Hand-over after the visit to the university gait laboratory

The laboratory studies how people kneel, squat and walk with help at the knee. It wants a powered knee exoskeleton for the left leg, worn over trousers and ordinary shoes. The staff will build and maintain it themselves, five a year, in the department's precision metal workshop. There is one machinist, and there will be no moulds or other dedicated tooling.

What they need:

- Help at the knee of 6 N m all day and 16 N m for a few seconds, at up to 500 degrees a second.
- Movement from a straight leg to at least 115 degrees, so that the wearer can kneel on one knee.
- With the power off or lost, the knee must swing freely. They accept 1 N m of drag.
- They study the torque that reaches the leg, so it has to be measured and not guessed.
- Their last brace crept and rubbed as the knee bent, and it fitted neither bowed nor knock-kneed legs. This one must follow the leg.
- One size for waists of 880 to 1000 mm, upper thighs up to 480 mm and calves up to 370 mm round.
- No more than 3.2 kg complete, and nothing on the leg more than 100 mm off it, because subjects walk between parallel bars.
- One hour of use from a 37 V lithium battery, which suits their chargers.
- An emergency stop for the right hand that survives a 150 N slap. A lead to the leg that snags with 100 N must not tear out.
- Hands rest near the knee, so no moving gap there may close on a 12 mm finger.

It is used indoors, with plenty of sweat. Subjects change several times a day, and the staff want to replace any wearing part with hand tools.

# The design

**What the leg asks of the motor**

The two torques and the free swing pull against each other. A high reduction gives torque from a small motor, but the wearer then drags that motor round, and its inertia is felt with the square of the ratio. I start from a frameless motor kit, 70 mm across with a 10 mm stack, that gives 0.75 N m all day at 7.2 A and weighs 267 g. If the belts pass on 90 %, 6 N m needs a ratio of 6 / (0.75 x 0.9) = 8.9.

Direct drive would need eight times the motor torque, so roughly 2.1 kg of copper, steel and magnets, out of 3.2 kg for everything. A 50:1 gearbox fails the other way: at 2,000 rpm the knee gets 12,000 / 50 = 240 degrees a second, and feels 32 times the inertia that 8.84:1 gives. So I want a low ratio and no gearbox, which points to timing belts.

**A knee that rolls**

A single pin is the simplest hinge, but a human knee's centre travels back as it bends, and the mismatch makes the cuffs creep. I use two equal toothed rollers, module 1 with 64 teeth, one on the thigh frame and one on the shank bracket. A link holds their axes 64 mm apart. The point about which the shank turns is where the rollers touch. At 115 degrees it has moved 32 x sin 57.5 = 27 mm to the rear. Whether that suits each wearer has to be tried on legs.

The link swings half the knee's angle, so it carries twice the torque: 32 N m at the peak. I use that for the drive. The motor's 19-tooth pulley turns a 96-tooth one on a countershaft in the upper knee axis. A 20-tooth pinion on the same shaft drives 50 teeth fixed to the shank. The second belt rides on the link, so the countershaft turns 50/20 + 1 = 3.5 times for each turn of the link. The whole ratio is 96/19 x 3.5 / 2 = 8.84. One stage straight to the link would need a wheel of about 336 teeth, 320 mm across.

At the peak the countershaft carries 32 / 3.5 = 9.1 N m. The first belt, 3 mm pitch and 12 mm wide, pulls 9.1 / 0.0458 = 200 N, or 17 N a mm where its class works at about 20. The second, 5 mm pitch, pulls 9.14 / 0.0159 = 575 N. Its class takes about 40 N a mm, a figure to confirm in the belt maker's table. At 12 mm wide it would see 48, so I make it 20 mm and accept 29. At the current trip the belts see 20 and 35, which leaves the first nothing over: its class figure must be confirmed too, or the trip lowered. That width pushes the outer link out and costs mass. Two idlers press the belt's back and keep eleven pinion teeth in mesh. They are 32 mm across, no smaller than the pinion, to spare the cords.

The countershaft runs in two 6901 bearings in the thigh roller and carries each link plate on one more. The outer one, a 6800, takes about 575 x 28.5 / 44.5 = 370 N of the belt's useful pull, with its preload on top, against a static rating of about 600 to 800 N, depending on the maker. The lower axle has a 9 mm square at each end, so the two link plates cannot scissor.

**Measuring torque and following the leg**

Motor current would leave the belts' losses in the reading, perhaps 1.8 N m at the peak. Instead I neck the lower pulley's hub to a tube of 20 mm outside and 13.2 mm inside, and bond strain gauges on it. The tube carries 32 x 2.5 / 3.5 = 22.9 N m. That gives 18 MPa of shear and about 330 microstrain, which a converter on the link reads.

Bowed and knock-kneed legs need sideways freedom below the knee. One front-to-back hinge would let the calf bar tilt but not shift, so I use two, 26 mm apart, with a short H-shaped link between them. They swing freely sideways and still pass the knee's torque across their pins. The bushes' middles are 30 mm apart, so each carries at most 16,000 / 30 = 533 N, or 9 MPa on a 6 x 10 mm bush.

**What sits on the leg and what does not**

The motor stands on the thigh frame, 180 mm above the upper knee axis. The 490 g battery would swing with every step if it sat there too, so it goes on a waist belt at the back with the boards. Hangers from the belt hold up the leg unit, and braces over the shoulders hold up the belt. Nothing passes under the shoe.

The frames, links and pulleys are 7075 aluminium, milled or turned, which suits one machinist and five sets a year. The roller teeth are hobbed. Flat 6 mm plate does for the thigh frame and most of the shank bracket. Both large pulleys get their outer flange as a pressed ring, so that the grooves can be cut straight through. The countershaft and lower axle are stainless, and the hinge pins are of hardenable stainless 420. The cuffs, covers and pack carrier are laser-sintered PA12, which gives conical shapes without a mould. Wraps and straps are cut and sewn. Motor kit, motor pulley, belts, bearings, buckles, braces, battery and switches are bought.

**Leads, stop and fingers**

The sensor cable to the knee hangs in a free loop of 295 mm and is clamped where it enters the link. Over the hip both sensor cables have a spare turn for sitting down. At the pack a screwed bar clamps them on a ribbed arm. A 100 N snag bends the 8 x 14.5 mm rib beside the belt tunnel with 73 mm of lever, which is 26 MPa even without help from the plate.

The stop button is on the right of the pack. It drops a self-holding relay that feeds the gate drivers, and only the start button pulls it in again. There is no brake, so a dead drive leaves the knee free.

The ends of travel are pins in the inner link that run in slots of the rollers and meet rubber pads, so no jaws show outside. Frame and bracket end in arcs of 30.5 mm radius, and a printed guard fills the nips between them and between the rollers.

**Assembly and service**

The motor is built aside and hung with its belt on the frame. The countershaft with the large pulley slides into the slack belt, and a jack screw draws it tight. The rollers are meshed next and closed by the axle and inner link. Then come the second belt, pinion, outer link and idlers, and last the calf, the suit and the pack. For a belt change the outer link and pinion slide off, and for the first belt the motor is unscrewed from the frame too. The first belt, 2.4 mm thick, comes out through the 3 mm between the two large pulleys.

**Check against the brief**

- 6 N m all day: 0.75 x 8.84 x 0.9 = 5.97, which is 6 only to the rounding and leaves no margin. To be tested, since the 90 % is assumed. If it falls short, an 18-tooth motor pulley gives 9.33 to 1 and 6.3 N m.
- 16 N m peak: needs 2.0 N m from the motor, about 19 A of the 20 that its leads carry for seconds. To be tested, also for heat.
- 500 degrees a second: 12,000 / 8.84 = 1,357 unloaded. Under the peak torque, to be tested.
- Straight to 115 degrees: met, 131.
- Drag of 1 N m: allows 0.11 N m at the motor. To be tested.
- Torque measured: provided; accuracy to be tested.
- Following the leg: to be tested on wearers.
- Girths: met. The waist runs from 850 to 1040 mm, the upper thigh to 530, the upper calf to 410 and the narrower lower calf to 335.
- 100 mm off the leg: met by the mechanism, with about 85 at the knee, but missed by the free loop of the knee's sensor cable, which stands about 110 off the thigh. It lies to the rear and reaches no further sideways than the motor. An elastic tie to the thigh wrap must draw it well inside 100, to be tested from straight to full bend. The motor's cables bow about 100 off the thigh in front, with nothing to spare, and need a tie as well.
- 3.2 kg: missed. I estimate 3.6 kg; the wide second belt stage and the braces are part of the excess. I see no cheap cure: will the laboratory accept this, plus what the changes named here add?
- One hour at 37 V: 37 x 2.2 = 81 Wh allows a mean of 80 W. To be tested.
- 150 N slap and 100 N snag: to be tested on a printed carrier. Only the sensor cables are clamped; a snag may pull the motor lead's plug apart, which leaves the knee free and misses the target. The clamp must hold that lead too; the snag then pulls at the motor as well, where only a rubber grommet grips, and must be tested there.
- 12 mm finger: met between the frames, rollers and guard (the guard stands 1.5 mm off the rollers, and beside it the frames' sides are still 20 mm apart at full bend), to be tested at the lower thigh cuff and the calf hinges, and missed at the belts and pulleys, which run open. Covers on the thigh frame and the link must enclose them, and where they pass each other or the shank no gap may let a finger in or close on it.
- Sweat: it corrodes bare aluminium and bare steel. So all the aluminium is anodised, ours and the motor pulley before anything is pressed together, with the fits and the gauges' neck masked. The steel parts we make are stainless, and so are the bought keys, dowels, stop pins and hinge pins' clips; the stop pins are hardened as well. The bearings are still ordinary steel, with only shields and grease against sweat, and the large washers are only zinc-plated. To be tested, above all on these and where the aluminium was masked.
- Change of subjects: straps, wraps and belt open by hand, but the cemented wraps can't come off for washing until hook tape holds them.
- Hand tools: met for belts, idlers and boards; missed for the leg straps, which are stitched on, the cemented wraps, the glued stop pads and the pressed bearings and bushes. Hook tape must replace stitches and cement; the room for it under the straps' ends and between cuffs and wraps has to be worked out. The tool kit needs a hand-screwed puller in place of the press. It isn't chosen yet, nor tried on the bearing rings, which retaining compound holds too, so the pressed parts stay missed until it has drawn them. With the inner link drawn off, worn pads can be picked out and fresh ones glued in by hand.

Other trade-offs are mine too. The knee has no overload release, so nobody may sit back on the heels in it. Kneeling wearers will, so the shank needs a release that yields above the 16 N m of help and springs back as the wearer rises; how far above has to be worked out. The calf hinges have no stops of their own and rely on the leg. Off the leg nothing limits them, so stops must be added unless a trial shows that they fold without harm. If the second belt jumps a tooth, the controller must stop until the knee is zeroed again, and that software is still to be written.

The model below doesn't have the belt covers, shank release, motor lead's clamp, cable ties or new hook tape yet. Next:

1. Draw and test the belt covers, shank release and motor lead's clamp, and do the slap, snag and finger tests; nobody wears the knee before all these are passed and the tooth-jump software works.
2. Draw and test the cable ties and hook tape, choose and try the puller, and try how the calf hinges fold off the leg. These don't hold up the first trials.
3. Settle the mass with the laboratory.

design.py (build123d, millimetres) builds the pieces and their assembly, and ends with product, the parts list, where each made piece names the folder of its shop programs. Its other words: bodies: what moves as one, the first standing still; joins: how the copies of a body hold; joints: a tree, each at 0 in the pose drawn; after: joints that move first; holds_by: the pair that keeps a setting, or hand, or load; flexible: thin and springy; stops: copies that meet at the end of a range; couples: gears, screws, belts and cables; cables: drawn only; order: each copy with the way it comes from, and how far; show: about six seconds of the product at work; stands: false if it is held, hung or bolted down; mounted: what a wall, door or bench holds; along: threaded on before the wire is fixed; planet: wheels on a carrier; yearly: how many are made in a year; spec: the ratings, loads, sizes and flows of such a product; drives: what moves each axis; tolerances: datums, sizes and fits that matter, by piece. Part 1 of 4:

FILE: design.py
"""Powered knee exoskeleton for the left leg: a motor high on the thigh drives a rolling knee through two timing belts."""
import math
from functools import cache

from build123d import *


# The leg unit is drawn in the coordinates of its links: x to the rear, y up the leg, z outward from the frames' inner face.

# ---- Pose: kneeling
KNEE_HEIGHT = 131.6
LEAN = 15  # of the thigh, backward
THIGH_TILT = 6  # the thigh's axis leans so far behind its frame
KNEE, KNEE_MIN, KNEE_MAX = 116, -THIGH_TILT, 125  # between the frames; the leg itself bends from straight to 131
SPLAY_1, SPLAY_2 = 20, -45  # calf hinges, outward
SPLAYS = (-50, 50)  # all that a leg asks of each

# ---- Standard sizes. Screws in metal get thread locker, and pressed bearing rings retaining compound; all bearings are shielded.
CLEAR = {2.5: 2.9, 3: 3.4, 4: 4.5, 5: 5.5}  # clearance holes
PITCH = {2.5: 0.45, 3: 0.5, 4: 0.7, 5: 0.8}
SUNK = 2.24  # ISO 10642 head, in diameters
DOWEL, DOWEL_LONG = 4, 10
B6901, B6800, B698, B688, B608 = (12, 24, 6), (10, 19, 5), (8, 19, 6), (8, 16, 5), (8, 22, 7)  # bore, outside, width
TIGHT, SLIP = 0.008, 0.01  # bearing seats k5 and N7; sliding shafts g6
DOWEL_TIGHT, DOWEL_FREE = 3.98, 4.02  # reamed: pressed into the plate, sliding in its mate
LEAD_IN = 0.3
MAGNET_D, MAGNET_H = 6, 2.5  # for the encoders, magnetised across the diameter
LEAD_D, PHASE_D, SENSOR_D, GAUGE_D = 2.2, 6, 4, 2  # one 1.5 mm2 lead with thin insulation, three of them in their jacket, a sensor cable, a gauge's lead
GRIPPED = 0.85  # the share of its diameter that a grip leaves a cable
KEY, MOTOR_KEY = (5, 32, 3, 2.3), (2, 14, 1.2, 1)  # DIN 6885 A: width, length, depth in the shaft and in the hub
# Belt forms 3GT and 5GT: pitch, pitch line over the land, back over the pitch line, tooth depth, tooth width, groove depth, groove radius, radius at its mouth
GT3 = (3, 0.381, 0.89, 1.14, 1.65, 1.17, 0.87, 0.25)
GT5 = (5, 0.572, 1.31, 1.93, 2.95, 1.97, 1.55, 0.45)
FLANK = 9  # flare of a groove's sides

# ---- Transmission: 96 / 19 x (50 / 20 + 1) / 2 = 8.84 to 1
# At the knee's peak of 16 N m the countershaft carries 9.1 N m. The first belt then pulls 200 N (17 a mm of width; this class works at 20),
# and the second 575 N on eleven teeth (29 a mm, 35 at the current trip and 11 at the rated 6 N m; its class, EV5GT, works at 40).
MOTOR_TEETH, UPPER_TEETH, BELT_1_TEETH, BELT_1_W = 19, 96, 180, 12
PINION_TEETH, LOWER_TEETH, BELT_2_TEETH, BELT_2_W = 20, 50, 64, 20
CENTRES = 64
MODULE, ROLLER_TEETH, BACKLASH = 1, 64, 0.08

# ---- Levels, from the leg outward
INNER_LINK_Z = (-16, -9)
ROLLER_Z = (-8, 0)
PLATE = 6  # thigh frame, shank bracket and calf bar
BOSS_TOP = 9
UPPER_Z = (7, 20, 21)  # teeth from, teeth to, flange to
LOWER_Z = (24, 45, 46)  # the first belt passes between the two pulleys when it is changed
OUTER_LINK_Z = (47, 53)
BELT_1_Z, BELT_2_Z = (UPPER_Z[0] + UPPER_Z[1]) / 2, (LOWER_Z[0] + LOWER_Z[1]) / 2
SHIM = 1

# ---- Pulleys
UPPER_FLANGE, UPPER_WEB, UPPER_RECESS, UPPER_BACK_RECESS = 94, (10.4, 13.4), (35, 80), 82  # the hub's end is the pinion's inner flange
UPPER_HOLES, UPPER_HOLE, UPPER_HOLE_R, UPPER_HOLE_AT = 6, 16, 27, 40
LOWER_FLANGE, LOWER_WEB, LOWER_RECESS = 82, (38.5, 42), (30, 69)
LOWER_HOLES, LOWER_HOLE, LOWER_HOLE_R, LOWER_HOLE_AT = 8, 14, 23.5, 32
RIM_WALL, RIM_DEEP, RIM_TIGHT = 1.5, 2.8, 0.08  # each flange is a ring, pressed into its pulley's recess once the grooves are cut
HUB_D, HUB_FOOT, HUB_BORE, HUB_SCREW_R, HUB_THREAD = 31, 5, 13.2, 11.75, 10
HUB_FLAT = 13.5  # it lets the first belt out past the upper pulley's flange
TUBE_D, TUBE_Z = 20, (19, 35)  # the hub's neck is the torque sensor: it carries 1.43 times the knee's torque, wherever the cuffs bear
GAUGE, GAUGE_ANGLES = (50, 8, 0.8), (150, 330)  # degrees, height, thickness; two opposite half bridges at 45 degrees cancel bending and shear
SEAT_D, SEAT_TIGHT, SEAT_FREE, COLLAR_D = 16, 0.03, 0.02, 20  # the countershaft under the upper pulley and under the pinion
IDLER_D, IDLER_Z, IDLER_Y, IDLER_SLIDE = 32, (LOWER_Z[0] + 0.3, LOWER_Z[1] - 0.3), -14.5, 1.75  # no smaller than the pinion
IDLER_HOLLOW, IDLER_LIP = 28, (18, 1.5)
IDLER_TIGHT, IDLER_JACK = 0.016, 8  # N7, since the outer ring turns; length of the M3 screw in each ear that sets and holds the tension
IDLER_SEAT = BELT_2_Z + B608[2] / 2

# ---- Rolling joint
ROLLER_BOSS, ROLLER_BOLT_R, ROLLER_DOWEL_AT, ROLLER_SCREW_OFF = 30, 22, 30, 24
END_R, END_SIDES, FINGER = 30.5, (20, 13), 12.5  # thigh frame and shank bracket end round, clear of the other roller's teeth, with straight sides so long: no gap closes to less than a finger
# The end stops lie inside the joint: four pins in the inner link run in slots of the rollers, and meet rubber pads and, one degree of the link later, the slots' ends
STOP_R, STOP_PIN, STOP_SLOT, STOP_OVER = 22, (5, 14), 5.4, 0.5  # pin: diameter, length; the slot runs on so many degrees
STOP_PAD, STOP_PAD_SEAT, STOP_TIGHT = 4, 4.1, 4.98
AXLE_SQUARE, SQUARE_R, SQUARE_TIGHT = 9, 2, 0.02  # a square at each end of the lower axle ties the two links against scissoring
SQUARE_FREE, SQUARE_HELD = 0.02, 0.012  # the outer link slides on; every flat of the squares and their sockets is held so closely
LINK_END, LINK_EAR, LINK_EAR_X, LINK_BLEND, LINK_SLOT = 15.5, 8.5, 33, 14, (7, -20, -44)
INNER_ENDS, INNER_TIP, INNER_LOBE, INNER_BLEND = (19, 16), 6, (22, -6, 8), (26.5, -22.5, -8)  # the lobe lies under the sensor cable's clamp
KNEE_BOARD_L, KNEE_BOARD_AXIS, KNEE_BOARD_SCREWS = 48, -5, 30  # its length, where on it the knee's axis lies
GUARD_W, GUARD_SPAN, GUARD_WING, GUARD_GAP = 48, (-16, -48), (-14, -10), 1.5  # over the nips of the rollers and the frames
GUARD_SCREWS, SENSOR_SCREW = [(-10, -51), (10, -51)], (19.5, -11)
SENSOR_ARM, SENSOR_BEND, SENSOR_HEADING, SENSOR_CLAMP, SENSOR_TRUMPET = 16, 12, -55, 7, (35, 12)  # the knee's cable leaves the link through a clamp and a trumpet: radius, length
GAUGE_CLAMP, GAUGE_BED, GAUGE_TRUMPET, LID_W = (-39, -44), 5, (25, 20), 31  # so do the gauges' leads, which then cross the lower axis
CAP_D, CAP_T, CAP_BOSS, CAP_H, CAP_SCREW_R, CAP_RECESS, CAP_BORE = 30, 2.5, 17.5, 4.5, 12.25, 15, 6

# ---- Thigh frame
FRAME_LOW, FRAME_WAIST, FRAME_TOP = 36, (30, 70), 44  # half width above the knee, from and to; radius at the motor
RIB, WINDOW_R = 7, 3.5
WINDOWS = [(44, 80, 20), (90, 134, 24)]  # from, to, outer edge
TENSION = 3  # travel of the motor each way
PULLEY_WINDOW = 25
TABS = [((-21, 203), 15), ((26, 200), -12)]  # hanger tabs: pivot, heading
PIVOT = (5.5, 3, 8.5, 2.4)  # shoulder screw DIN 923 M4: shoulder and its length, head and its height
FOOT_POCKET = (10, 3.1)  # it sinks the base's top screw under the swinging tabs

# ---- Actuator
BASE_D, BASE_Z, BASE_FLOOR, BASE_PILOT, BASE_BOSS, BASE_LIP = 88, (PLATE, 23, 30), 26, 73, 26, 16
BASE_FEET = [(0, 36.5), (37, -10), (-37, -10)]
FOOT_D, WALL_R, WALL_ARC, FOOT_THREAD = 11, 31.5, 64, 9
JACK_AT, JACK_L, JACK_Y, JACK_BLOCK, JACK_SCREWS = (7, 11), 16, 21.5, (20, 8, 9), 13  # the jack screw runs through the base's wall from the hip's side
FLANGE_T, FLANGE_SCREW_R, FLANGE_THREAD = 3, 40.5, 6
HOUSING_D, HOUSING_END = 75, (50.5, 57.5)
HOUSING_GROOVE, HOUSING_GROOVES = (1, 0.5), (44, 48, 52)  # width and depth; levels
REAR_FLOAT = 0.3  # the front bearing locates the rotor; the rear one slides in its seat
SPIGOT, PILOT_PLAY = 2, 0.12  # the housing's spigot in the base, H9/e8
STATOR_D, STATOR_BORE, STATOR_Z, WINDING_H, ROTOR_BORE, AIR_GAP = 70, 51, (32.5, 42.5), 5, 40, 0.6  # frameless motor 70 x 10
VENT_D, VENT_R, ROTOR_HOLE, ROTOR_HOLE_R = 15, 24, 9, 13
COVER_TOP, COVER_FACE, COVER_WALL, COVER_SCREW_R, COVER_SCREWS, COVER_SEAT = 69, 68, 2, 31.5, 6, 3
GROMMET_X, GROMMET_W, GROMMET_H, GROMMET_HOLES = (-35.5, -30.5), 18, 8, (3, -4.2)  # its two halves are shut in under a bridge across the cable notch
GROMMET_LIP, BRIDGE_W = 1.5, 24
MOTOR_PULLEY = (22, 1, 13)  # flange diameter and thickness, face
ENCODER_L, ENCODER_W, ENCODER_R, ENCODER_SCREWS, ENCODER_HOLE, BOARD_T = 34, 20, 5, 27, 2.7, 1.6

# ---- Shank bracket, hinges and calf bar
HINGE_1, HINGE_2, KNUCKLE_R, HINGE_W = 62, 26, 6, 43
GAUGE_RING, CLIP_POST = (43, 240), 18  # the clip that holds the gauges' leads, about the lower axis, and the post that it stands on
PIN_D, BUSH = 6, (8, 10, 12, 1)  # bush: outside, length, flange, its thickness
NOTCH_W, NOTCH, NOTCH_R, TONGUE_W = 22, 9.2, 3.2, 19.8
NECK_W, NECK_FROM, BLOCK_FROM = 38, -32, -45
BAR_W, BAR_L, BAR_R = 46, 221, 8
BAR_SLOT, BAR_SLOTS, BAR_HOLE_X, BAR_HOLE_STEP, BAR_HOLE_ROWS = 17, [(-22, -103), (-117, -202)], 15.5, 14, (-21, -152)

# ---- Wearable suit
THIGH_CUFF_T, CALF_CUFF_T, PAD_T, WRAP_T, STRAP_T, STRAP_W = 4, 3, 2.5, 3, 1.2, 38
RUNG_D, RUNG_OFF = 6.5, 9  # a strap's rung, and how far it stands beyond the band
SEWN_TAIL, BUCKLE_AT = 55, 33  # how far a strap's end is folded back to be stitched, and where a slide sits
# The other end is folded back so far, and lets the strap out to girths of 530, 485, 410 and 335 with its whole hook tape gripping
HOOK_TAILS = {"upper thigh": 230, "lower thigh": 160, "upper calf": 135, "lower calf": 115}
TAPE_T, TAPE_L, NIP = 1, 45, 0.3  # hook tape, and how far a slide's bars squeeze two layers of webbing
THIGH_GAP, THIGH_LEAN, THIGH_CONE, THIGH_WRAP = 82, 1.5, (58, 6), (4, 192)  # the leg's axis from the frame at the knee, and its lean inward; cone: radius at 0, half angle
CALF_GAP, CALF_CONE, CALF_WRAP = 20.5, (57, 3.5), (-222, -10)  # a straight leg sets the hinge link 15 degrees inward
CALF_TUNNEL = (-10, 10), (-PLATE - 2.5, CALF_CUFF_T + 0.5 - CALF_GAP)  # it lightens the pad of each calf cuff
WRAP_SEAM, WRAP_ARC, WRAP_HOLE = 72, 357, (12, 3)  # a buttonhole lets the key through to each screw of the cuffs
BASE_HOLE = (15, 5.6)  # and a larger one to the motor base's rear screw, which slides
THIGH_TONGUE, CALF_TONGUE, TONGUE_LAPS = (76, 126), (-142, -92), (25, 160)  # hook tape closes each wrap: its heights, and the degrees that are sewn on and that lap over
UPPER_BAND, LOWER_BAND = ((116, 186), (248, 370)), ((5, 72), (135, 288))  # heights; angles round the leg: 0 rear, 90 inside, 180 front
CALF_BANDS = [((-82, -18), (192, 366)), ((-216, -152), (192, 358))]
UPPER_STRAP, LOWER_STRAP = (-70, 156), (49, 48)  # the rung of each anchor
UPPER_CUFF_SCREWS = [(x, y) for y in (146, 180) for x in (-24, 24)]
LOWER_CUFF_SCREWS = [(x, y) for y in (43, 60) for x in (-27, 27)]
ANCHOR_T, ANCHOR_EARS, CORD_D, CORD_ANGLES = 9, (9, 6), 3, (202, 240)
PAD_AT, PAD_SIZE, PAD_ACROSS, PAD_ALONG, LINER_T = (-68, -74, -67), (106, 88, 106), 58, 130, 5  # size: top, bottom, height
TAB_T, TAB_W, TAB_L, TAB_BAR = 2.5, 47, 33, 7
WAIST_AT, WAIST_TILT, WAIST_R, WAIST_FLATS = (94, 338), 6, 80, (40, 136)  # behind and above the knee
WAIST_W, WAIST_T, WAIST_LAP, WAIST_TAIL = 50, 2, 100, 230  # one end is stitched back; the other is drawn through the buckle, and lets the belt out from 850 to 1040
WAIST_BUCKLE_Y, BUCKLE_SPAN, BUCKLE_BAR, KEEPER = -38, 48, 4, (8, 1)  # the buckle's two bars and their diameter; an elastic keeper's width and thickness
TUNNEL = (WAIST_W + 1, WAIST_T + 1.2)  # in the pack, for the belt
# The left brace from the belt's front over the shoulder and across the back: x, y
BRACE = [(-80, -115, -22, -52), (-80, -115, 0, -52), (-80, -115, 25, -52), (-84, -116, 57, -54), (-98, -113, 100, -62), (-120, -105, 170, -76), (-130, -100, 280, -86), (-116, -97, 400, -90), (-72, -93, 492, -90),
         (-15, -88, 526, -90), (42, -76, 508, -90), (80, -52, 452, -90), (96, 0, 365, -90), (91, 56, 280, -76), (79, 98, 195, -56), (71, 118, 147, -45), (62, 129, 100, -34), (54, 136, 56, -25),
         (48.5, 138.6, 25, -22), (48.5, 138.6, 0, -22), (48.5, 138.6, -22, -22)]
BRACE_SLIDES = (3, 15, 17)  # the stations that have an adjuster
YOKE_T, YOKE_SPAN, YOKE_DROP, HANGER_LAP = 2, (-84, 72), (-29, -62), 24

# ---- Pack: x to the wearer's right, y up, z to the rear from the belt
CARRIER_X, CARRIER_Y, CARRIER_T, PACK_RISE = (-108, 96), (-74, 54), 3, 8
FIN_T, FIN_DEEP, FIN_TOP = 3, 64, (80, 58)
GUSSET = 70  # it backs the fin against a blow on the stop button
BATTERY, BATTERY_AT, BATTERY_STRAPS, BATTERY_STRAP_W, BRIDGE_T = (112, 50, 42), (22, 25, 8), (-12, 48), 20, 2.5
BOARD, BOARD_AT, BOARD_HOLES, BOARD_R, BOARD_HOLE = (100, 62), (-52, -39), (92, 54), 3, 3.2
BATTERY_PORT, SWITCH_PORT, START_PORT, STOP_PORT, MOTOR_PORT, LINK_PORT = 14, 3, -6.5, -17, -14, 0  # sockets along the driver's right, upper and lower edge
ROTOR_PORT, KNEE_PORT = 10, -13  # sensor sockets along the control board's left edge
DRIVER_Z, STANDOFF, HOOD_Z = 10, 25, (46, 70)  # the stack under the hood
CONTROL_Z = DRIVER_Z + BOARD_T + STANDOFF
STOP_BUTTON, MAIN_SWITCH, START_SWITCH = (-48, 30), (-17, 46), (-19, 17)  # y and z on the fin
PLUG, PLUG_HELD = (16, 8, 24), (0.5, 8.5)  # a mated pair; a clip holds one half of it
PLUG_PLAY = 0.3  # in its clip, where it is glued on one broad face
MOTOR_PLUG, BATTERY_PLUG, CHARGE_PLUG = (-119, -42, -2), (50, -16, 72), (84, 54, 50)
ARM_END, ARM_Z, ARM_RIB, ARM_WALL = -143, (-8, 14), 8, (4, 46)  # the ribbed arm that anchors all leads to the leg, and the wall across its root
GRIP_W, GRIP_HEAD, GRIP_BAR, GRIP_PITCH, GRIP_SCREWS = 20, 8, 5, 12, (-2.5, 8.5)  # a screwed bar clamps both sensor cables on the arm's end


# ---- Geometry that the pieces share
def housed(bearing):
    """The bore that takes an outer ring."""
    return bearing[1] - TIGHT


def polar(r, angle, about=(0, 0)):
    return about[0] + r * math.cos(math.radians(angle)), about[1] + r * math.sin(math.radians(angle))


def circle_of(r, count, first=0, about=(0, 0)):
    return [polar(r, first + 360 * k / count, about) for k in range(count)]


def course(stations, closed=False):
    """The way of a belt or strap round stations (x, y, radius; positive turns left), as stretches (start, heading, length, radius or 0)."""
    runs = []
    for (x1, y1, r1), (x2, y2, r2) in zip(stations, stations[1:] + stations[:1] * closed):
        far = math.hypot(x2 - x1, y2 - y1)
        a = math.atan2(y2 - y1, x2 - x1) - math.asin((r2 - r1) / far)
        runs.append(((x1 + r1 * math.sin(a), y1 - r1 * math.cos(a)), a, math.sqrt(far**2 - (r2 - r1) ** 2), 0))
    way = []
    for k, run in enumerate(runs):
        way.append(run)
        if closed or k + 1 < len(runs):
            r = stations[(k + 1) % len(stations)][2]
            turn = (runs[(k + 1) % len(runs)][1] - run[1]) * math.copysign(1, r) % math.tau
            way.append((along([run], run[2]), run[1], abs(r) * turn, r))
    return way


def along(way, s, right=0):
    """The point s along a way, and so far to its right."""
    for k, ((x, y), a, length, r) in enumerate(way):
        if s <= length or k == len(way) - 1:
            b = a + s / r if r else a
            x, y = (x + r * (math.sin(b) - math.sin(a)), y - r * (math.cos(b) - math.cos(a))) if r else (x + s * math.cos(a), y + s * math.sin(a))
            return x + right * math.sin(b), y - right * math.cos(b)
        s -= length


def length_of(way):
    return sum(stretch[2] for stretch in way)


def side_of(way, right):
    edges = []
    for stretch in way:
        start, middle, end = [Vector(along([stretch], f * stretch[2], right)) for f in (0, 0.5, 1)]
        edges.append(Edge.make_three_point_arc(start, middle, end) if stretch[3] else Edge.make_line(start, end))
    return edges


def solved(error, low, high):
    for _ in range(50):
        middle = (low + high) / 2
        low, high = (middle, high) if error(middle) * error(low) > 0 else (low, middle)
    return low


def pitch_r(teeth, form):
    return teeth * form[0] / math.tau


def tip_r(teeth, form):
    return pitch_r(teeth, form) - form[1]


def belt_1_way(motor_y):
    return course([(0, 0, pitch_r(UPPER_TEETH, GT3)), (0, motor_y, pitch_r(MOTOR_TEETH, GT3))], True)


def belt_2_way(idler_x):
    back = -(IDLER_D / 2 + GT5[2])
    return course([(0, 0, pitch_r(PINION_TEETH, GT5)), (-idler_x, IDLER_Y, back), (0, -CENTRES, pitch_r(LOWER_TEETH, GT5)), (idler_x, IDLER_Y, back)], True)


MOTOR_Y = solved(lambda y: length_of(belt_1_way(y)) - BELT_1_TEETH * GT3[0], 150, 200)  # where the stock belt is tight
IDLER_X = solved(lambda x: length_of(belt_2_way(x)) - BELT_2_TEETH * GT5[0], 30.5, 33)
BELT_1, BELT_2 = belt_1_way(MOTOR_Y), belt_2_way(IDLER_X)
SHAFT_RATIO = LOWER_TEETH / PINION_TEETH + 1  # of the countershaft to the link, which carries the second belt round with it
RATIO = UPPER_TEETH / MOTOR_TEETH * SHAFT_RATIO / 2


def tooth_angle(way, stretch, pitch, first=0):
    """The direction from a pulley's axis to the first belt tooth that lies on it."""
    _, heading, _, r = way[stretch]
    return math.degrees(heading + (first - length_of(way[:stretch])) % pitch / r) - 90


BELT_2_FIRST = length_of(BELT_2[:3]) + BELT_2[3][2] / 2 + math.radians(KNEE / 2) * pitch_r(LOWER_TEETH, GT5)  # a tooth lies on the shank's centre line
MOTOR_TURN, UPPER_TURN = tooth_angle(BELT_1, 1, GT3[0]), tooth_angle(BELT_1, 3, GT3[0])
PINION_TURN = tooth_angle(BELT_2, 7, GT5[0], BELT_2_FIRST) + KNEE / 2  # like the two above, against the thigh
KEY_TURN = UPPER_TURN + 360 / UPPER_TEETH * round((PINION_TURN - 180 / PINION_TEETH - UPPER_TURN) * UPPER_TEETH / 360)  # the keyway lies under a tooth of the pinion


def groove(teeth, form):
    """One pulley groove on +x, from the tip circle to the tip circle, as stretches (start, middle, end): rounding, flank, bottom, flank, rounding."""
    (depth, r, edge), tip = form[5:], tip_r(teeth, form)
    centre = (tip - depth + r, 0)
    foot = polar(r, 90 + FLANK, centre)
    rounding = lambda high: polar(edge, 90 + FLANK, polar(high, FLANK, foot))  # its centre, if the flank is so high
    high = solved(lambda high: math.hypot(*rounding(high)) + edge - tip, -1, depth)
    out = math.degrees(math.atan2(*rounding(high)[::-1]))
    side = [[polar(edge, a, rounding(high)) for a in (out, (out + FLANK - 90) / 2, FLANK - 90)], [polar(share * high, FLANK, foot) for share in (1, 0.5, 0)]]
    return [*side, [foot, polar(r, 180, centre), (foot[0], -foot[1])], *[[(x, -y) for x, y in stretch[::-1]] for stretch in side[::-1]]]


def spun(point, angle):
    return polar(math.hypot(*point), math.degrees(math.atan2(point[1], point[0])) + angle)


@cache
def grooves(teeth, form):
    """A pulley's section."""
    one, step, edges = groove(teeth, form), 360 / teeth, []
    land = [one[-1][2], polar(tip_r(teeth, form), -step / 2), spun(one[0][0], -step)]
    for turn in (-k * step for k in range(teeth)):
        for k, stretch in enumerate([*one, land]):
            start, middle, end = [Vector(spun(point, turn)) for point in stretch]
            edges.append(Edge.make_line(start, end) if k in (1, 3) else Edge.make_three_point_arc(start, middle, end))
    return Face(Wire(edges))


def keyway(bore, key):
    """In a hub, on +x."""
    return block((0, bore / 2 + key[3]), (-key[0] / 2, key[0] / 2), (-100, 100))


def key_seat(d, key, z):
    """The outline of a key's bed in a shaft, on +x."""
    with BuildSketch(Plane.YZ.offset(d / 2 - key[2])) as seat:
        with Locations((0, z)):
            SlotOverall(key[1], key[0], rotation=90)
    return seat.sketch


def broken(profile):
    """A profile of (r, z), where a third number is the chamfer of that corner."""
    points = []
    for k, (r, z, *size) in enumerate(profile):
        for other in (profile[k - 1], profile[(k + 1) % len(profile)]) if size else [None]:
            share = size[0] / math.hypot(other[0] - r, other[1] - z) if size else 0
            points.append((r + (other[0] - r) * share, z + (other[1] - z) * share) if size else (r, z))
    return points


def turned(profile):
    with BuildPart() as part:
        with BuildSketch(Plane.XZ):
            Polygon(*broken(profile), align=None)
        revolve(axis=Axis.Z)
    return part.part


def rounded(corners):
    """An outline through corners (x, y, radius)."""
    with BuildSketch() as outline:
        Polygon(*[corner[:2] for corner in corners], align=None)
        for x, y, r in corners:
            if r:
                fillet(outline.vertices().sort_by_distance((x, y, 0))[0], r)
    return outline.sketch


def drills(places, d, top, depth, point=False, sink=0):
    """Holes down from the level top (up, if depth is negative), with the drill's point or a countersink of that diameter."""
    way = -math.copysign(1, depth)
    mouth = [(sink / 2, top), (d / 2, top + way * (sink - d) / 2)] if sink else [(d / 2, top)]
    one = turned([(0, top), *mouth, (d / 2, top - depth), (0, top - depth + way * 0.3 * d * point)])
    return [Pos(place) * one for place in places]


def tapped(places, m, top, depth):
    """Blind tapped holes: the thread, and the tap drill that runs on beyond it."""
    way, core = -math.copysign(1, depth), (m - PITCH[m]) / 2
    floor = top - depth + way * 2 * PITCH[m]
    one = turned([(0, top), (m / 2, top), (m / 2, top - depth), (core, top - depth), (core, floor), (0, floor + way * 0.6 * core)])
    return [Pos(place) * one for place in places]


def block(x, y, z, r=0):
    with BuildPart() as part:
        with BuildSketch(Plane.XY.offset(min(z))):
            with Locations((sum(x) / 2, sum(y) / 2)):
                RectangleRounded(abs(x[1] - x[0]), abs(y[1] - y[0]), r) if r else Rectangle(abs(x[1] - x[0]), abs(y[1] - y[0]))
        extrude(amount=abs(z[1] - z[0]))
    return part.part


# ---- Thigh frame
def roller_fixings(side):
    """Screws and dowels of the thigh's (1) or the shank's (-1) roller, between its slots."""
    dowels = circle_of(ROLLER_BOLT_R, 2, side * ROLLER_DOWEL_AT)
    return [spun(dowel, way * ROLLER_SCREW_OFF) for dowel in dowels for way in (-1, 1)], dowels


(THIGH_SCREWS, THIGH_DOWELS), (SHANK_SCREWS, SHANK_DOWELS) = roller_fixings(1), roller_fixings(-1)
FEET = [(x, MOTOR_Y + y) for x, y in BASE_FEET]
JACK_HOLES = [(side * JACK_SCREWS / 2, MOTOR_Y + JACK_Y) for side in (-1, 1)]
FRAME_THREADS = THIGH_SCREWS + UPPER_CUFF_SCREWS + LOWER_CUFF_SCREWS + [pivot for pivot, _ in TABS]


@cache
def frame_outline():
    flare = course([(FRAME_LOW, FRAME_WAIST[1], 0), (0, MOTOR_Y, FRAME_TOP)])[0]
    rear = [(END_R, 0), (END_R, END_SIDES[0]), *[(FRAME_LOW, y) for y in FRAME_WAIST], along([flare], flare[2])]
    front = [(-x, y) for x, y in rear]
    with BuildSketch() as outline:
        with BuildLine():
            FilletPolyline(*front, radius=NOTCH_R)
            ThreePointArc(front[0], (0, -END_R), rear[0])
            FilletPolyline(*rear, radius=NOTCH_R)
            ThreePointArc(rear[-1], (0, MOTOR_Y + FRAME_TOP), front[-1])
        make_face()
    return outline.sketch


@cache
def frame_windows():
    with BuildSketch() as windows:
        for low, high, edge in WINDOWS:
            with Locations([(side * (edge + RIB / 2) / 2, (low + high) / 2) for side in (-1, 1)]):
                RectangleRounded(edge - RIB / 2, high - low, WINDOW_R)
        with Locations((0, MOTOR_Y)):
            SlotCenterToCenter(2 * TENSION, PULLEY_WINDOW, rotation=90)
    return windows.sketch


@cache
def frame_slots():
    with BuildSketch() as slots:
        with Locations(FEET):
            SlotCenterToCenter(2 * TENSION, CLEAR[4], rotation=90)
    return slots.sketch


@cache
def foot_pocket():
    with BuildSketch() as pocket:
        with Locations((FEET[0][0], FEET[0][1] + TENSION)):
            SlotCenterToCenter(4 * TENSION, FOOT_POCKET[0], rotation=90)
    return pocket.sketch


def make_thigh_frame():
    with BuildPart() as frame:
        extrude(frame_outline(), PLATE, (0, 0, 1))
        extrude(frame_windows(), PLATE, mode=Mode.SUBTRACT)
        extrude(frame_slots(), PLATE, mode=Mode.SUBTRACT)
        extrude(foot_pocket(), FOOT_POCKET[1], mode=Mode.SUBTRACT)
        add(drills([(0, 0)], ROLLER_BOSS, 0, -PLATE, sink=ROLLER_BOSS + 2 * LEAD_IN), mode=Mode.SUBTRACT)  # the roller's pilot
        add(drills(FRAME_THREADS, 4, 0, -PLATE) + drills(THIGH_DOWELS, DOWEL_TIGHT, 0, -PLATE), mode=Mode.SUBTRACT)
        add(drills(JACK_HOLES, CLEAR[3], 0, -PLATE, sink=3 * SUNK), mode=Mode.SUBTRACT)
    return frame.part


JACK_THREADS = circle_of(JACK_SCREWS / 2, 2)


def jack_outline():
    with BuildSketch() as outline:
        RectangleRounded(*JACK_BLOCK[:2], 2)
    return outline.sketch


def make_jack_block():
    with BuildPart() as part:
        extrude(jack_outline(), JACK_BLOCK[2])
        add(drills(JACK_THREADS, 3, 0, -JACK_BLOCK[2]), mode=Mode.SUBTRACT)
    return part.part


# ---- Actuator, about the motor's axis
FLANGE_SCREWS = circle_of(FLANGE_SCREW_R, 4)
COVER_HOLES = circle_of(COVER_SCREW_R, COVER_SCREWS, 30)
VENTS = circle_of(VENT_R, 6)
ENCODER_HOLES, ENCODER_THREADS = circle_of(ENCODER_SCREWS / 2, 2), circle_of(ENCODER_SCREWS / 2, 2, 90)
FRONT_BEARING_Z, REAR_BEARING_Z = BASE_Z[2] - B698[2], HOUSING_END[0]
MOTOR_PULLEY_Z = [BELT_1_Z + side * (MOTOR_PULLEY[2] / 2 + MOTOR_PULLEY[1]) for side in (-1, 1)]
JACK = Pos(JACK_AT[0], JACK_Y + JACK_BLOCK[1] / 2, JACK_AT[1]) * Rot(-90, 0, 0)  # z runs from the jack screw's tip toward the hip
ROTOR_Z = (STATOR_Z[0] - 2, STATOR_Z[1] + 2)
SHAFT_END = REAR_BEARING_Z + B688[2]


@cache
def base_feet():
    with BuildSketch() as feet:
        with BuildLine(mode=Mode.PRIVATE) as middle:
            CenterArc((0, 0), (WALL_R + BASE_D / 2 - 0.5) / 2, 90 - WALL_ARC / 2, WALL_ARC)
        SlotArc(middle.edge(), BASE_D / 2 - 0.5 - WALL_R)  # the wall above the pulley
        with Locations(BASE_FEET[1:]):
            Circle(FOOT_D / 2)
    return feet.sketch


def make_motor_base():
    foot, under, top = BASE_Z
    with BuildPart() as base:
        add(turned([(BASE_LIP / 2, under), (BASE_D / 2, under), (BASE_D / 2, top), (BASE_PILOT / 2, top, LEAD_IN), (BASE_PILOT / 2, BASE_FLOOR), (BASE_BOSS / 2, BASE_FLOOR),
                    (BASE_BOSS / 2, top), (housed(B698) / 2, top, LEAD_IN), (housed(B698) / 2, FRONT_BEARING_Z), (BASE_LIP / 2, FRONT_BEARING_Z)]))
        extrude(Pos(0, 0, foot) * base_feet(), under - foot, (0, 0, 1))
        add(tapped(BASE_FEET, 4, foot, -FOOT_THREAD) + tapped(FLANGE_SCREWS[1:2], 3, top, FLANGE_THREAD), mode=Mode.SUBTRACT)
        add(drills(FLANGE_SCREWS[:1] + FLANGE_SCREWS[2:], 3, top, top - under) + [JACK * drills([(0, 0)], 4, 0, -BASE_D / 2)[0]], mode=Mode.SUBTRACT)
    return base.part


STATOR_SEAT, HOUSING_ROOM = STATOR_D + 0.05, STATOR_D - 2.6
HOUSING = [(STATOR_SEAT / 2, BASE_Z[2] - SPIGOT, LEAD_IN), ((BASE_PILOT - PILOT_PLAY) / 2, BASE_Z[2] - SPIGOT, LEAD_IN), ((BASE_PILOT - PILOT_PLAY) / 2, BASE_Z[2]), (BASE_D / 2, BASE_Z[2], LEAD_IN),
           (BASE_D / 2, BASE_Z[2] + FLANGE_T, 0.5), (HOUSING_D / 2, BASE_Z[2] + FLANGE_T), (HOUSING_D / 2, HOUSING_END[1], 0.5), (B688[1] / 2 - 1, HOUSING_END[1]), (B688[1] / 2 - 1, SHAFT_END + REAR_FLOAT),
           ((B688[1] + SLIP) / 2, SHAFT_END + REAR_FLOAT), ((B688[1] + SLIP) / 2, HOUSING_END[0], LEAD_IN), (HOUSING_ROOM / 2, HOUSING_END[0]), (HOUSING_ROOM / 2, STATOR_Z[1]), (STATOR_SEAT / 2, STATOR_Z[1])]


def make_motor_housing():
    inside, outside = HOUSING_END
    with BuildPart() as housing:
        add(turned(HOUSING))
        add([recess((HOUSING_D - 2 * HOUSING_GROOVE[1], BASE_D), z, z + HOUSING_GROOVE[0]) for z in HOUSING_GROOVES], mode=Mode.SUBTRACT)
        add(drills(FLANGE_SCREWS, CLEAR[3], BASE_Z[2], -FLANGE_T) + drills(VENTS, VENT_D, inside, inside - outside), mode=Mode.SUBTRACT)  # the leads pass through the large holes
        add(drills(COVER_HOLES, 3, outside, outside - inside) + drills(ENCODER_THREADS, 2.5, outside, outside - inside), mode=Mode.SUBTRACT)
    return housing.part


JOURNAL = (B698[0] + TIGHT) / 2
SHAFT_START, MOTOR_KEY_Z, PULLEY_THREAD = MOTOR_PULLEY_Z[0] + 0.2, MOTOR_PULLEY_Z[1] - MOTOR_KEY[1] / 2, 10  # the end screw clamps the pulley against its spacer
ROTOR_SHAFT = [(0, SHAFT_START), (3.99, SHAFT_START, LEAD_IN), (3.99, FRONT_BEARING_Z - 1), (JOURNAL, FRONT_BEARING_Z - 0.5), (JOURNAL, BASE_Z[2]), (5.5, BASE_Z[2]), (5.5, ROTOR_Z[0] + 1),
               ((ROTOR_BORE - 0.04) / 2, ROTOR_Z[0] + 1, 0.5), ((ROTOR_BORE - 0.04) / 2, ROTOR_Z[1]), (ROTOR_BORE / 2 + 1.5, ROTOR_Z[1]), (ROTOR_BORE / 2 + 1.5, ROTOR_Z[1] + 1.5, LEAD_IN),
               (5.2, ROTOR_Z[1] + 1.5), (5.2, REAR_BEARING_Z), (JOURNAL, REAR_BEARING_Z), (JOURNAL, SHAFT_END, LEAD_IN), (0, SHAFT_END)]
ROTOR_HOLES = circle_of(ROTOR_HOLE_R, 6)
MAGNET_SEAT = MAGNET_D + 0.05


def make_rotor_shaft():
    with BuildPart() as shaft:
        add(turned(ROTOR_SHAFT))
        add(drills([(0, 0)], MAGNET_SEAT, SHAFT_END, MAGNET_H) + drills(ROTOR_HOLES, ROTOR_HOLE, ROTOR_Z[0], -20), mode=Mode.SUBTRACT)
        add(tapped([(0, 0)], 3, SHAFT_START, -PULLEY_THREAD), mode=Mode.SUBTRACT)
        extrude(key_seat(B698[0], MOTOR_KEY, MOTOR_KEY_Z), MOTOR_KEY[0], mode=Mode.SUBTRACT)
    return shaft.part


GROMMET_Z = HOUSING_END[1] + GROMMET_H / 2  # of the cables


def grommet_outline():
    """One half; the cables are laid in with their plugs on."""
    with BuildSketch() as outline:
        Rectangle(GROMMET_W, GROMMET_H / 2, align=(Align.CENTER, Align.MAX))
        for at, d in zip(GROMMET_HOLES, (PHASE_D, SENSOR_D)):
            with Locations((at, 0)):
                Circle(GRIPPED * d / 2, mode=Mode.SUBTRACT)
    return outline.sketch


def make_grommet():
    with BuildPart() as grommet:
        extrude(grommet_outline(), GROMMET_X[1] - GROMMET_X[0])
    return grommet.part


def make_motor_cap():
    low, r, top = HOUSING_END[1], HOUSING_D / 2, COVER_TOP
    with BuildPart() as room:
        add(turned([(0, low), (r - COVER_WALL, low), (r - COVER_WALL, top - 4), (COVER_FACE / 2 - 1, top - COVER_WALL), (0, top - COVER_WALL)]))
        add(block((-r, -25), (-6.5, 6.5), (low, top), 3))  # cable notch
        add(block((-r - 1, GROMMET_X[1] + GROMMET_LIP), (-BRIDGE_W / 2, BRIDGE_W / 2), (low, top)), mode=Mode.SUBTRACT)  # the bridge across it, from pillar to pillar
    with BuildPart() as cap:
        add(turned([(0, top), (COVER_FACE / 2, top), (r, top - 3), (r, low), (0, low)]))
        add(room.part, mode=Mode.SUBTRACT)
        with BuildSketch(Plane.XY.offset(low)):  # a pillar round each screw
            with Locations(COVER_HOLES):
                Circle(5)
        extrude(amount=top - low - COVER_WALL)
        with BuildSketch(Plane.XY.offset(low + COVER_SEAT)):  # screw pockets, open to the rim
            with PolarLocations(COVER_SCREW_R + 4, COVER_SCREWS, 30):
                SlotCenterToCenter(8, 6)
        extrude(amount=top - low - COVER_SEAT - 1.5, mode=Mode.SUBTRACT)
        add(drills(COVER_HOLES, 6.4, top, top - low - COVER_SEAT) + drills(COVER_HOLES, CLEAR[3], low, -COVER_SEAT), mode=Mode.SUBTRACT)
        with BuildSketch(Plane.XY.offset(low + COVER_SEAT)):  # flutes between them, but none on the bridge
            with Locations([polar(r + 1.2, middle + side * 10) for middle in range(0, 360, 60) if middle != 180 for side in (-1, 1)]):
                Circle(2.2)
        extrude(amount=top - low, mode=Mode.SUBTRACT)
        add(block(GROMMET_X, (-GROMMET_W / 2, GROMMET_W / 2), (low, low + GROMMET_H)), mode=Mode.SUBTRACT)
        with BuildSketch(Plane.YZ.offset(GROMMET_X[1] + GROMMET_LIP)):  # the bridge's lips go over the cables
            for at, d in zip(GROMMET_HOLES, (PHASE_D, SENSOR_D)):
                with Locations((at, low)):
                    SlotCenterToCenter(GROMMET_H, d + 0.5, rotation=90)
        extrude(amount=-r, mode=Mode.SUBTRACT)
        add(block((26, r + 5), (-2.5, 2.5), (top - 5, top), 2), mode=Mode.SUBTRACT)  # vents
        add(block((-1.2, 1.2), (-25, -14), (top - 3, top), 1), mode=Mode.SUBTRACT)
    return cap.part


def make_stator():
    with BuildPart() as stack:
        with BuildSketch(Plane.XY.offset(STATOR_Z[0])):
            Circle(STATOR_D / 2)
            Circle(STATOR_BORE / 2, mode=Mode.SUBTRACT)
            with PolarLocations(STATOR_BORE / 2, 18):
                Rectangle(2.4, 1.2, mode=Mode.SUBTRACT)  # slot mouths
        extrude(amount=STATOR_Z[1] - STATOR_Z[0])
        chamfer(stack.edges().filter_by(GeomType.CIRCLE).group_by(SortBy.RADIUS)[-1], LEAD_IN)
    return stack.part


def make_windings():
    outer, inner = STATOR_D / 2 - 2, STATOR_BORE / 2 + 1.3
    with BuildPart() as windings:
        for face, way in zip(STATOR_Z, (-1, 1)):
            end = face + way * WINDING_H
            add(turned([(inner, face), (outer, face), (outer, end, 1.5), (inner, end, 1.5)]))
            with Locations((0, 0, end)):
                with PolarLocations((outer + inner) / 2, 18):
                    Box(outer - inner + 2, 1, 1.5 * WINDING_H, mode=Mode.SUBTRACT)  # between the coils
    return windings.part


def make_hall_board():
    top = STATOR_Z[1] + WINDING_H
    with BuildPart() as board:
        with BuildSketch(Plane.XY.offset(top)):
            Circle(STATOR_D / 2 - 3)
            Circle(STATOR_BORE / 2 + 0.4, mode=Mode.SUBTRACT)
            Rectangle(STATOR_D, STATOR_D, align=(Align.MAX, Align.CENTER), mode=Mode.SUBTRACT)
        extrude(amount=1.2)
        with Locations((0, 0, STATOR_Z[1] + 0.2)):  # the sensors reach down beside the magnets' ends
            with PolarLocations(STATOR_BORE / 2 + 0.65, 3, -12, 36):
                Box(1, 2.8, WINDING_H + 0.8, align=(Align.CENTER, Align.CENTER, Align.MIN))
    return board.part


def make_rotor():
    outer = STATOR_BORE / 2 - AIR_GAP
    with BuildPart() as rotor:
        with BuildSketch(Plane.XY.offset(ROTOR_Z[0])):
            Circle(outer)
            Circle(ROTOR_BORE / 2, mode=Mode.SUBTRACT)
            with PolarLocations(outer, 20):
                Rectangle(5, 0.5, mode=Mode.SUBTRACT)  # between the magnets
        extrude(amount=ROTOR_Z[1] - ROTOR_Z[0])
        chamfer(rotor.edges().filter_by(GeomType.CIRCLE).group_by(SortBy.RADIUS)[0], LEAD_IN)
    return rotor.part


def make_motor_pulley():
    (flange_d, flange_t, face), (low, high) = MOTOR_PULLEY, MOTOR_PULLEY_Z
    with BuildPart() as pulley:
        extrude(Pos(0, 0, low + flange_t) * grooves(MOTOR_TEETH, GT3), face, (0, 0, 1))
        add(drills([(0, 0)], flange_d, low, -flange_t) + drills([(0, 0)], flange_d, high, flange_t))
        add([*drills([(0, 0)], B698[0], high, high - low), keyway(B698[0], MOTOR_KEY)], mode=Mode.SUBTRACT)
    return pulley.part


def sensor_board(long, holes):
    with BuildPart() as board:
        add(block((-long / 2, long / 2), (-ENCODER_W / 2, ENCODER_W / 2), (0, BOARD_T), ENCODER_R))
        add(drills(holes, ENCODER_HOLE, 0, -BOARD_T), mode=Mode.SUBTRACT)
    return board.part


def make_encoder_board():
    return sensor_board(ENCODER_L, ENCODER_HOLES)


# ---- Pulleys, belts and rolling joint
KEY_Z = (UPPER_WEB[0] + LOWER_Z[1]) / 2  # one key drives the upper pulley and the pinion
UPPER_PULLEY = [(SEAT_D / 2, UPPER_WEB[0], LEAD_IN), (UPPER_BACK_RECESS / 2, UPPER_WEB[0]), (UPPER_BACK_RECESS / 2, UPPER_Z[0], 0.5), (tip_r(UPPER_TEETH, GT3), UPPER_Z[0]),
                (tip_r(UPPER_TEETH, GT3), UPPER_Z[1]), (UPPER_RECESS[0] / 2, UPPER_Z[1]), (UPPER_RECESS[0] / 2, LOWER_Z[0], 0.5), (SEAT_D / 2, LOWER_Z[0], LEAD_IN)]
UPPER_LIGHTENING = circle_of(UPPER_HOLE_R, UPPER_HOLES, round(UPPER_HOLE_AT - KEY_TURN))


def toothed(teeth, form, low, high):
    """What the grooves take out of a turned rim."""
    with BuildPart() as gaps:
        extrude(Pos(0, 0, low) * Face(Wire.make_circle(tip_r(teeth, form) + 0.2), [grooves(teeth, form).outer_wire()]), high - low, (0, 0, 1))
    return gaps.part


def recess(diameters, low, high):
    return turned([(diameters[0] / 2, low), (diameters[1] / 2, low), (diameters[1] / 2, high), (diameters[0] / 2, high)])


def make_upper_pulley():
    with BuildPart() as pulley:
        add(turned(UPPER_PULLEY))
        add(toothed(UPPER_TEETH, GT3, *UPPER_Z[:2]), mode=Mode.SUBTRACT)
        add(recess(UPPER_RECESS, UPPER_WEB[1], UPPER_Z[1]), mode=Mode.SUBTRACT)
        add([*drills(UPPER_LIGHTENING, UPPER_HOLE, UPPER_Z[1], 20), keyway(SEAT_D, KEY)], mode=Mode.SUBTRACT)
    return pulley.part


def flange_ring(outside, seat, levels):
    (_, face, top), bore, spigot = levels, seat / 2 - RIM_WALL, (seat + RIM_TIGHT) / 2
    return [(bore, face - RIM_DEEP), (spigot, face - RIM_DEEP, LEAD_IN), (spigot, face), (outside / 2, face, LEAD_IN), (outside / 2, top), (bore, top)]


UPPER_RING, LOWER_RING = flange_ring(UPPER_FLANGE, UPPER_RECESS[1], UPPER_Z), flange_ring(LOWER_FLANGE, LOWER_RECESS[1], LOWER_Z)


def make_upper_flange():
    return turned(UPPER_RING)


def make_lower_flange():
    return turned(LOWER_RING)


LOWER_SEAT, SHAFT_LIP = LOWER_Z[2] - B6901[2], 21
LOWER_PULLEY = [(HUB_BORE / 2, HUB_FOOT), ((HUB_D - 0.04) / 2, HUB_FOOT, LEAD_IN), ((HUB_D - 0.04) / 2, LOWER_Z[0]), (tip_r(LOWER_TEETH, GT5), LOWER_Z[0]), (tip_r(LOWER_TEETH, GT5), LOWER_Z[1]),
                (LOWER_RECESS[0] / 2, LOWER_Z[1]), (LOWER_RECESS[0] / 2, LOWER_Z[2], LEAD_IN), (housed(B6901) / 2, LOWER_Z[2], LEAD_IN), (housed(B6901) / 2, LOWER_SEAT), (SHAFT_LIP / 2, LOWER_SEAT),
                (SHAFT_LIP / 2, LOWER_SEAT - 1), (HUB_BORE / 2, LOWER_SEAT - 1)]
LOWER_BACK_RECESS = (HUB_D + 0.2, LOWER_RECESS[1] + 1)
LOWER_LIGHTENING = circle_of(LOWER_HOLE_R, LOWER_HOLES, LOWER_HOLE_AT)
HUB_SCREWS, HUB_DOWELS = circle_of(HUB_SCREW_R, 4, 45), circle_of(HUB_SCREW_R, 2)
HUB_DOWEL_DEEP = DOWEL_LONG - HUB_FOOT + 2


def make_lower_pulley():
    with BuildPart() as pulley:
        add(turned(LOWER_PULLEY))
        add(toothed(LOWER_TEETH, GT5, *LOWER_Z[:2]), mode=Mode.SUBTRACT)
        add([recess(LOWER_RECESS, LOWER_WEB[1], LOWER_Z[1]), recess(LOWER_BACK_RECESS, LOWER_Z[0], LOWER_WEB[0])], mode=Mode.SUBTRACT)
        add(block((-HUB_D / 3, HUB_D / 3), (HUB_FLAT, HUB_D / 2 + 1), (HUB_FOOT, LOWER_WEB[0])), mode=Mode.SUBTRACT)
        add(recess((TUBE_D, HUB_D + 2), *TUBE_Z), mode=Mode.SUBTRACT)
        add(drills(LOWER_LIGHTENING, LOWER_HOLE, LOWER_Z[1], 10), mode=Mode.SUBTRACT)
        add(tapped(HUB_SCREWS, 4, HUB_FOOT, -HUB_THREAD) + drills(HUB_DOWELS, DOWEL_FREE, HUB_FOOT, -HUB_DOWEL_DEEP, True), mode=Mode.SUBTRACT)
    return pulley.part


SPACER_12, SPACER_10, SPACER_8 = 14.6, 12.6, 11  # they touch the inner rings only, and are ground to the measured distance between the seats
INNER_BEARING_Z, OUTER_BEARING_Z = INNER_LINK_Z[1] - B6901[2], OUTER_LINK_Z[1] - B6800[2]
COUNTERSHAFT_START = INNER_LINK_Z[0] + 2  # its magnet stands 0.8 from the encoder's chip
COUNTERSHAFT_END, SLIDING = OUTER_LINK_Z[1] - 0.2, (B6800[0] - SLIP) / 2  # outer link and pinion slide off, to change either belt
COUNTERSHAFT = [(0, COUNTERSHAFT_START), ((B6901[0] + TIGHT) / 2, COUNTERSHAFT_START, 0.5), ((B6901[0] + TIGHT) / 2, BOSS_TOP), (SPACER_12 / 2, BOSS_TOP), (SPACER_12 / 2, BOSS_TOP + 0.3),
                (COLLAR_D / 2, BOSS_TOP + 0.3), (COLLAR_D / 2, UPPER_WEB[0]), ((SEAT_D + SEAT_TIGHT) / 2, UPPER_WEB[0]), ((SEAT_D + SEAT_TIGHT) / 2, LOWER_Z[0] - 1), ((SEAT_D - SEAT_FREE) / 2, LOWER_Z[0] - 0.5),
                ((SEAT_D - SEAT_FREE) / 2, LOWER_Z[1] - 0.3, 0.5), (SLIDING, LOWER_Z[1] - 0.3), (SLIDING, COUNTERSHAFT_END, 0.5), (0, COUNTERSHAFT_END)]
END_THREAD = 9
PINION = [(SEAT_D / 2, LOWER_Z[0], LEAD_IN), (tip_r(PINION_TEETH, GT5), LOWER_Z[0], 0.5), (tip_r(PINION_TEETH, GT5), LOWER_Z[1]), (SEAT_D / 2, LOWER_Z[1], LEAD_IN)]
PINION_PHASE = round(PINION_TURN - KEY_TURN)


def make_countershaft():
    with BuildPart() as shaft:
        add(turned(COUNTERSHAFT))
        add(drills([(0, 0)], MAGNET_SEAT, COUNTERSHAFT_START, -MAGNET_H) + tapped([(0, 0)], 4, COUNTERSHAFT_END, END_THREAD), mode=Mode.SUBTRACT)
        extrude(key_seat(SEAT_D, KEY, KEY_Z), KEY[0], mode=Mode.SUBTRACT)
    return shaft.part

def make_pinion():
    with BuildPart() as pinion:
        add(turned(PINION))
        add([Rot(0, 0, PINION_PHASE) * toothed(PINION_TEETH, GT5, *LOWER_Z[:2]), keyway(SEAT_D, KEY)], mode=Mode.SUBTRACT)
    return pinion.part


def make_key(size):
    with BuildPart() as key:
        with BuildSketch():
            SlotOverall(size[1], size[0])
        extrude(amount=size[0])
    return key.part


def sleeve(bore, outside, long):
    return [((bore + 0.1) / 2, 0), (outside / 2, 0), (outside / 2, long), ((bore + 0.1) / 2, long)]


SHAFT_SHIM = sleeve(B6901[0], SPACER_12, SHIM)
ROLLER_SEAT = ROLLER_Z[0] + B6901[2]
SHAFT_SPACER = sleeve(B6901[0], SPACER_12, BOSS_TOP - B6901[2] - ROLLER_SEAT)
PULLEY_SPACER = sleeve(B698[0], SPACER_8, FRONT_BEARING_Z - MOTOR_PULLEY_Z[1])
FLANGE_FACE = OUTER_LINK_Z[0] - 0.2  # it shields the outer link's bearing
PINION_WASHER = [(5.05, LOWER_Z[1], LEAD_IN), (UPPER_RECESS[0] / 2, LOWER_Z[1], LEAD_IN), (UPPER_RECESS[0] / 2, FLANGE_FACE, LEAD_IN), (SPACER_10 / 2, FLANGE_FACE), (SPACER_10 / 2, OUTER_BEARING_Z), (5.05, OUTER_BEARING_Z, 0.2)]
AXLE_END, AXLE_R = INNER_LINK_Z[0] + 0.3, (B6901[0] - SLIP) / 2
LOWER_AXLE = [(0, AXLE_END), (AXLE_R, AXLE_END), (AXLE_R, LOWER_Z[2]), (SPACER_12 / 2, LOWER_Z[2]), (SPACER_12 / 2, OUTER_LINK_Z[0]), (AXLE_R, OUTER_LINK_Z[0]), (AXLE_R, COUNTERSHAFT_END), (0, COUNTERSHAFT_END)]
AXLE_SQUARES = [(AXLE_SQUARE + SQUARE_TIGHT, AXLE_END, INNER_LINK_Z[1]), (AXLE_SQUARE - SQUARE_FREE, COUNTERSHAFT_END, OUTER_LINK_Z[0])]  # across flats, end, shoulder
AXIS_CAP = [(CAP_RECESS / 2, 0), (CAP_D / 2, 0), (CAP_D / 2, CAP_T, LEAD_IN), (CAP_BOSS / 2, CAP_T), (CAP_BOSS / 2, CAP_H, 0.5), (CAP_BORE / 2, CAP_H), (CAP_BORE / 2, CAP_H - 1), (CAP_RECESS / 2, CAP_H - 1)]
CAP_SCREWS = circle_of(CAP_SCREW_R, 4, 45)
IDLER_BORE, IDLER_WEB = (B608[1] - IDLER_TIGHT) / 2, (IDLER_SEAT - B608[2], IDLER_SEAT + IDLER_LIP[1])
IDLER = [(IDLER_HOLLOW / 2, IDLER_Z[0], LEAD_IN), (IDLER_D / 2, IDLER_Z[0], LEAD_IN), (IDLER_D / 2, IDLER_Z[1], LEAD_IN), (IDLER_HOLLOW / 2, IDLER_Z[1], LEAD_IN), (IDLER_HOLLOW / 2, IDLER_WEB[1]),
         (IDLER_LIP[0] / 2, IDLER_WEB[1]), (IDLER_LIP[0] / 2, IDLER_SEAT), (IDLER_BORE, IDLER_SEAT), (IDLER_BORE, IDLER_WEB[0], LEAD_IN), (IDLER_HOLLOW / 2, IDLER_WEB[0])]
STUD_END = IDLER_SEAT - B608[2] + 0.2
IDLER_STUD = [(2.5, STUD_END), ((B608[0] - SLIP) / 2, STUD_END, LEAD_IN), ((B608[0] - SLIP) / 2, IDLER_SEAT), (6, IDLER_SEAT), (6, IDLER_Z[1] + 0.6), (7.5, IDLER_Z[1] + 0.6), (7.5, OUTER_LINK_Z[0], LEAD_IN), (2.5, OUTER_LINK_Z[0])]


def make_shaft_shim():
    return turned(SHAFT_SHIM)


def make_shaft_spacer():
    return turned(SHAFT_SPACER)


def make_pulley_spacer():
    return turned(PULLEY_SPACER)


def make_pinion_flange():
    return turned(PINION_WASHER)


def make_idler():
    return turned(IDLER)


def make_idler_stud():
    return turned(IDLER_STUD)


def square(flats=AXLE_SQUARE, place=(0, 0)):
    with BuildSketch() as outline:
        with Locations(place):
            RectangleRounded(flats, flats, SQUARE_R + (flats - AXLE_SQUARE) / 2)
    return outline.sketch


def make_lower_axle():
    with BuildPart() as axle:
        add(turned(LOWER_AXLE))
        for flats, end, shoulder in AXLE_SQUARES:
            with BuildSketch(Plane.XY.offset(end)):
                Circle(SPACER_12)
                add(square(flats), mode=Mode.SUBTRACT)
            extrude(amount=shoulder - end, mode=Mode.SUBTRACT)
        ends = axle.edges().group_by(Axis.Z)
        chamfer(ends[0] + ends[-1], LEAD_IN)
        add(tapped([(0, 0)], 5, AXLE_END, -END_THREAD - 2) + tapped([(0, 0)], 4, COUNTERSHAFT_END, END_THREAD), mode=Mode.SUBTRACT)
    return axle.part


def make_axis_cap():
    with BuildPart() as cap:
        add(turned(AXIS_CAP))
        add(drills(CAP_SCREWS, CLEAR[2.5], 0, -CAP_T), mode=Mode.SUBTRACT)
    return cap.part


def timing_belt(way, form, teeth, width, first=0):
    pitch, land, back, depth, wide, *_, root = form
    at = lambda s, deep: Vector(along(way, s % length_of(way), -land - deep))
    inside = []
    for s in (first + k * pitch for k in range(teeth)):
        rise, fall = [[at(s + side * (wide / 2 + share * root), deep * root) for share, deep in ((1, 0), (0.3, 0.3), (0, 1))] for side in (-1, 1)]  # the root's fillets
        inside += [Edge.make_three_point_arc(*rise), Edge.make_three_point_arc(rise[2], at(s, depth), fall[2]), Edge.make_three_point_arc(*fall[::-1]), Edge.make_line(fall[0], at(s + pitch - wide / 2 - root, 0))]
    with BuildPart() as belt:
        extrude(Face(Wire(side_of(way, back)), [Wire(inside)]), width / 2, both=True)
    return belt.part


def make_first_belt():
    return timing_belt(BELT_1, GT3, BELT_1_TEETH, BELT_1_W)


def make_second_belt():
    return timing_belt(BELT_2, GT5, BELT_2_TEETH, BELT_2_W, BELT_2_FIRST)


@cache
def gear_outline():
    """Involute teeth of 20 degrees, one of them on +x."""
    pitch = MODULE * ROLLER_TEETH / 2
    base, root, tip = pitch * math.cos(math.radians(20)), pitch - 1.25 * MODULE, pitch + MODULE
    involute = lambda r: math.tan(math.acos(base / r)) - math.acos(base / r)
    half = lambda r: math.degrees((math.pi * MODULE / 2 - BACKLASH) / (2 * pitch) + involute(pitch) - involute(r))
    edges = []
    for a in (360 * k / ROLLER_TEETH for k in range(ROLLER_TEETH)):
        rise, fall = [[Vector(polar(r, a + side * half(r))) for r in (root, pitch, tip)] for side in (-1, 1)]
        edges += [Edge.make_three_point_arc(*rise), Edge.make_line(rise[2], fall[2]), Edge.make_three_point_arc(*fall[::-1]),
                  Edge.make_line(fall[0], Vector(polar(root, a + 360 / ROLLER_TEETH - half(root))))]
    return Face(Wire(edges))


GEAR_R = MODULE * (ROLLER_TEETH + 2) / 2
SHIELD, BOSS_END = INNER_LINK_Z[1] + 0.2, UPPER_WEB[0] - 0.3  # lips at both ends of the hub keep dust from its bearings
THIGH_ROLLER = [(housed(B6901) / 2, SHIELD, LEAD_IN), (ROLLER_BOSS / 2, SHIELD), (ROLLER_BOSS / 2, ROLLER_Z[0]), (GEAR_R, ROLLER_Z[0]), (GEAR_R, 0), ((ROLLER_BOSS - 0.03) / 2, 0), ((ROLLER_BOSS - 0.03) / 2, BOSS_END, 0.5), (housed(B6901) / 2, BOSS_END, LEAD_IN),
                (housed(B6901) / 2, BOSS_TOP - B6901[2]), (SHAFT_LIP / 2, BOSS_TOP - B6901[2]), (SHAFT_LIP / 2, ROLLER_SEAT), (housed(B6901) / 2, ROLLER_SEAT)]
SHANK_ROLLER = [(housed(B6901) / 2, ROLLER_Z[0], LEAD_IN), (GEAR_R, ROLLER_Z[0]), (GEAR_R, 0), (SHAFT_LIP / 2, 0, LEAD_IN), (SHAFT_LIP / 2, ROLLER_SEAT), (housed(B6901) / 2, ROLLER_SEAT)]
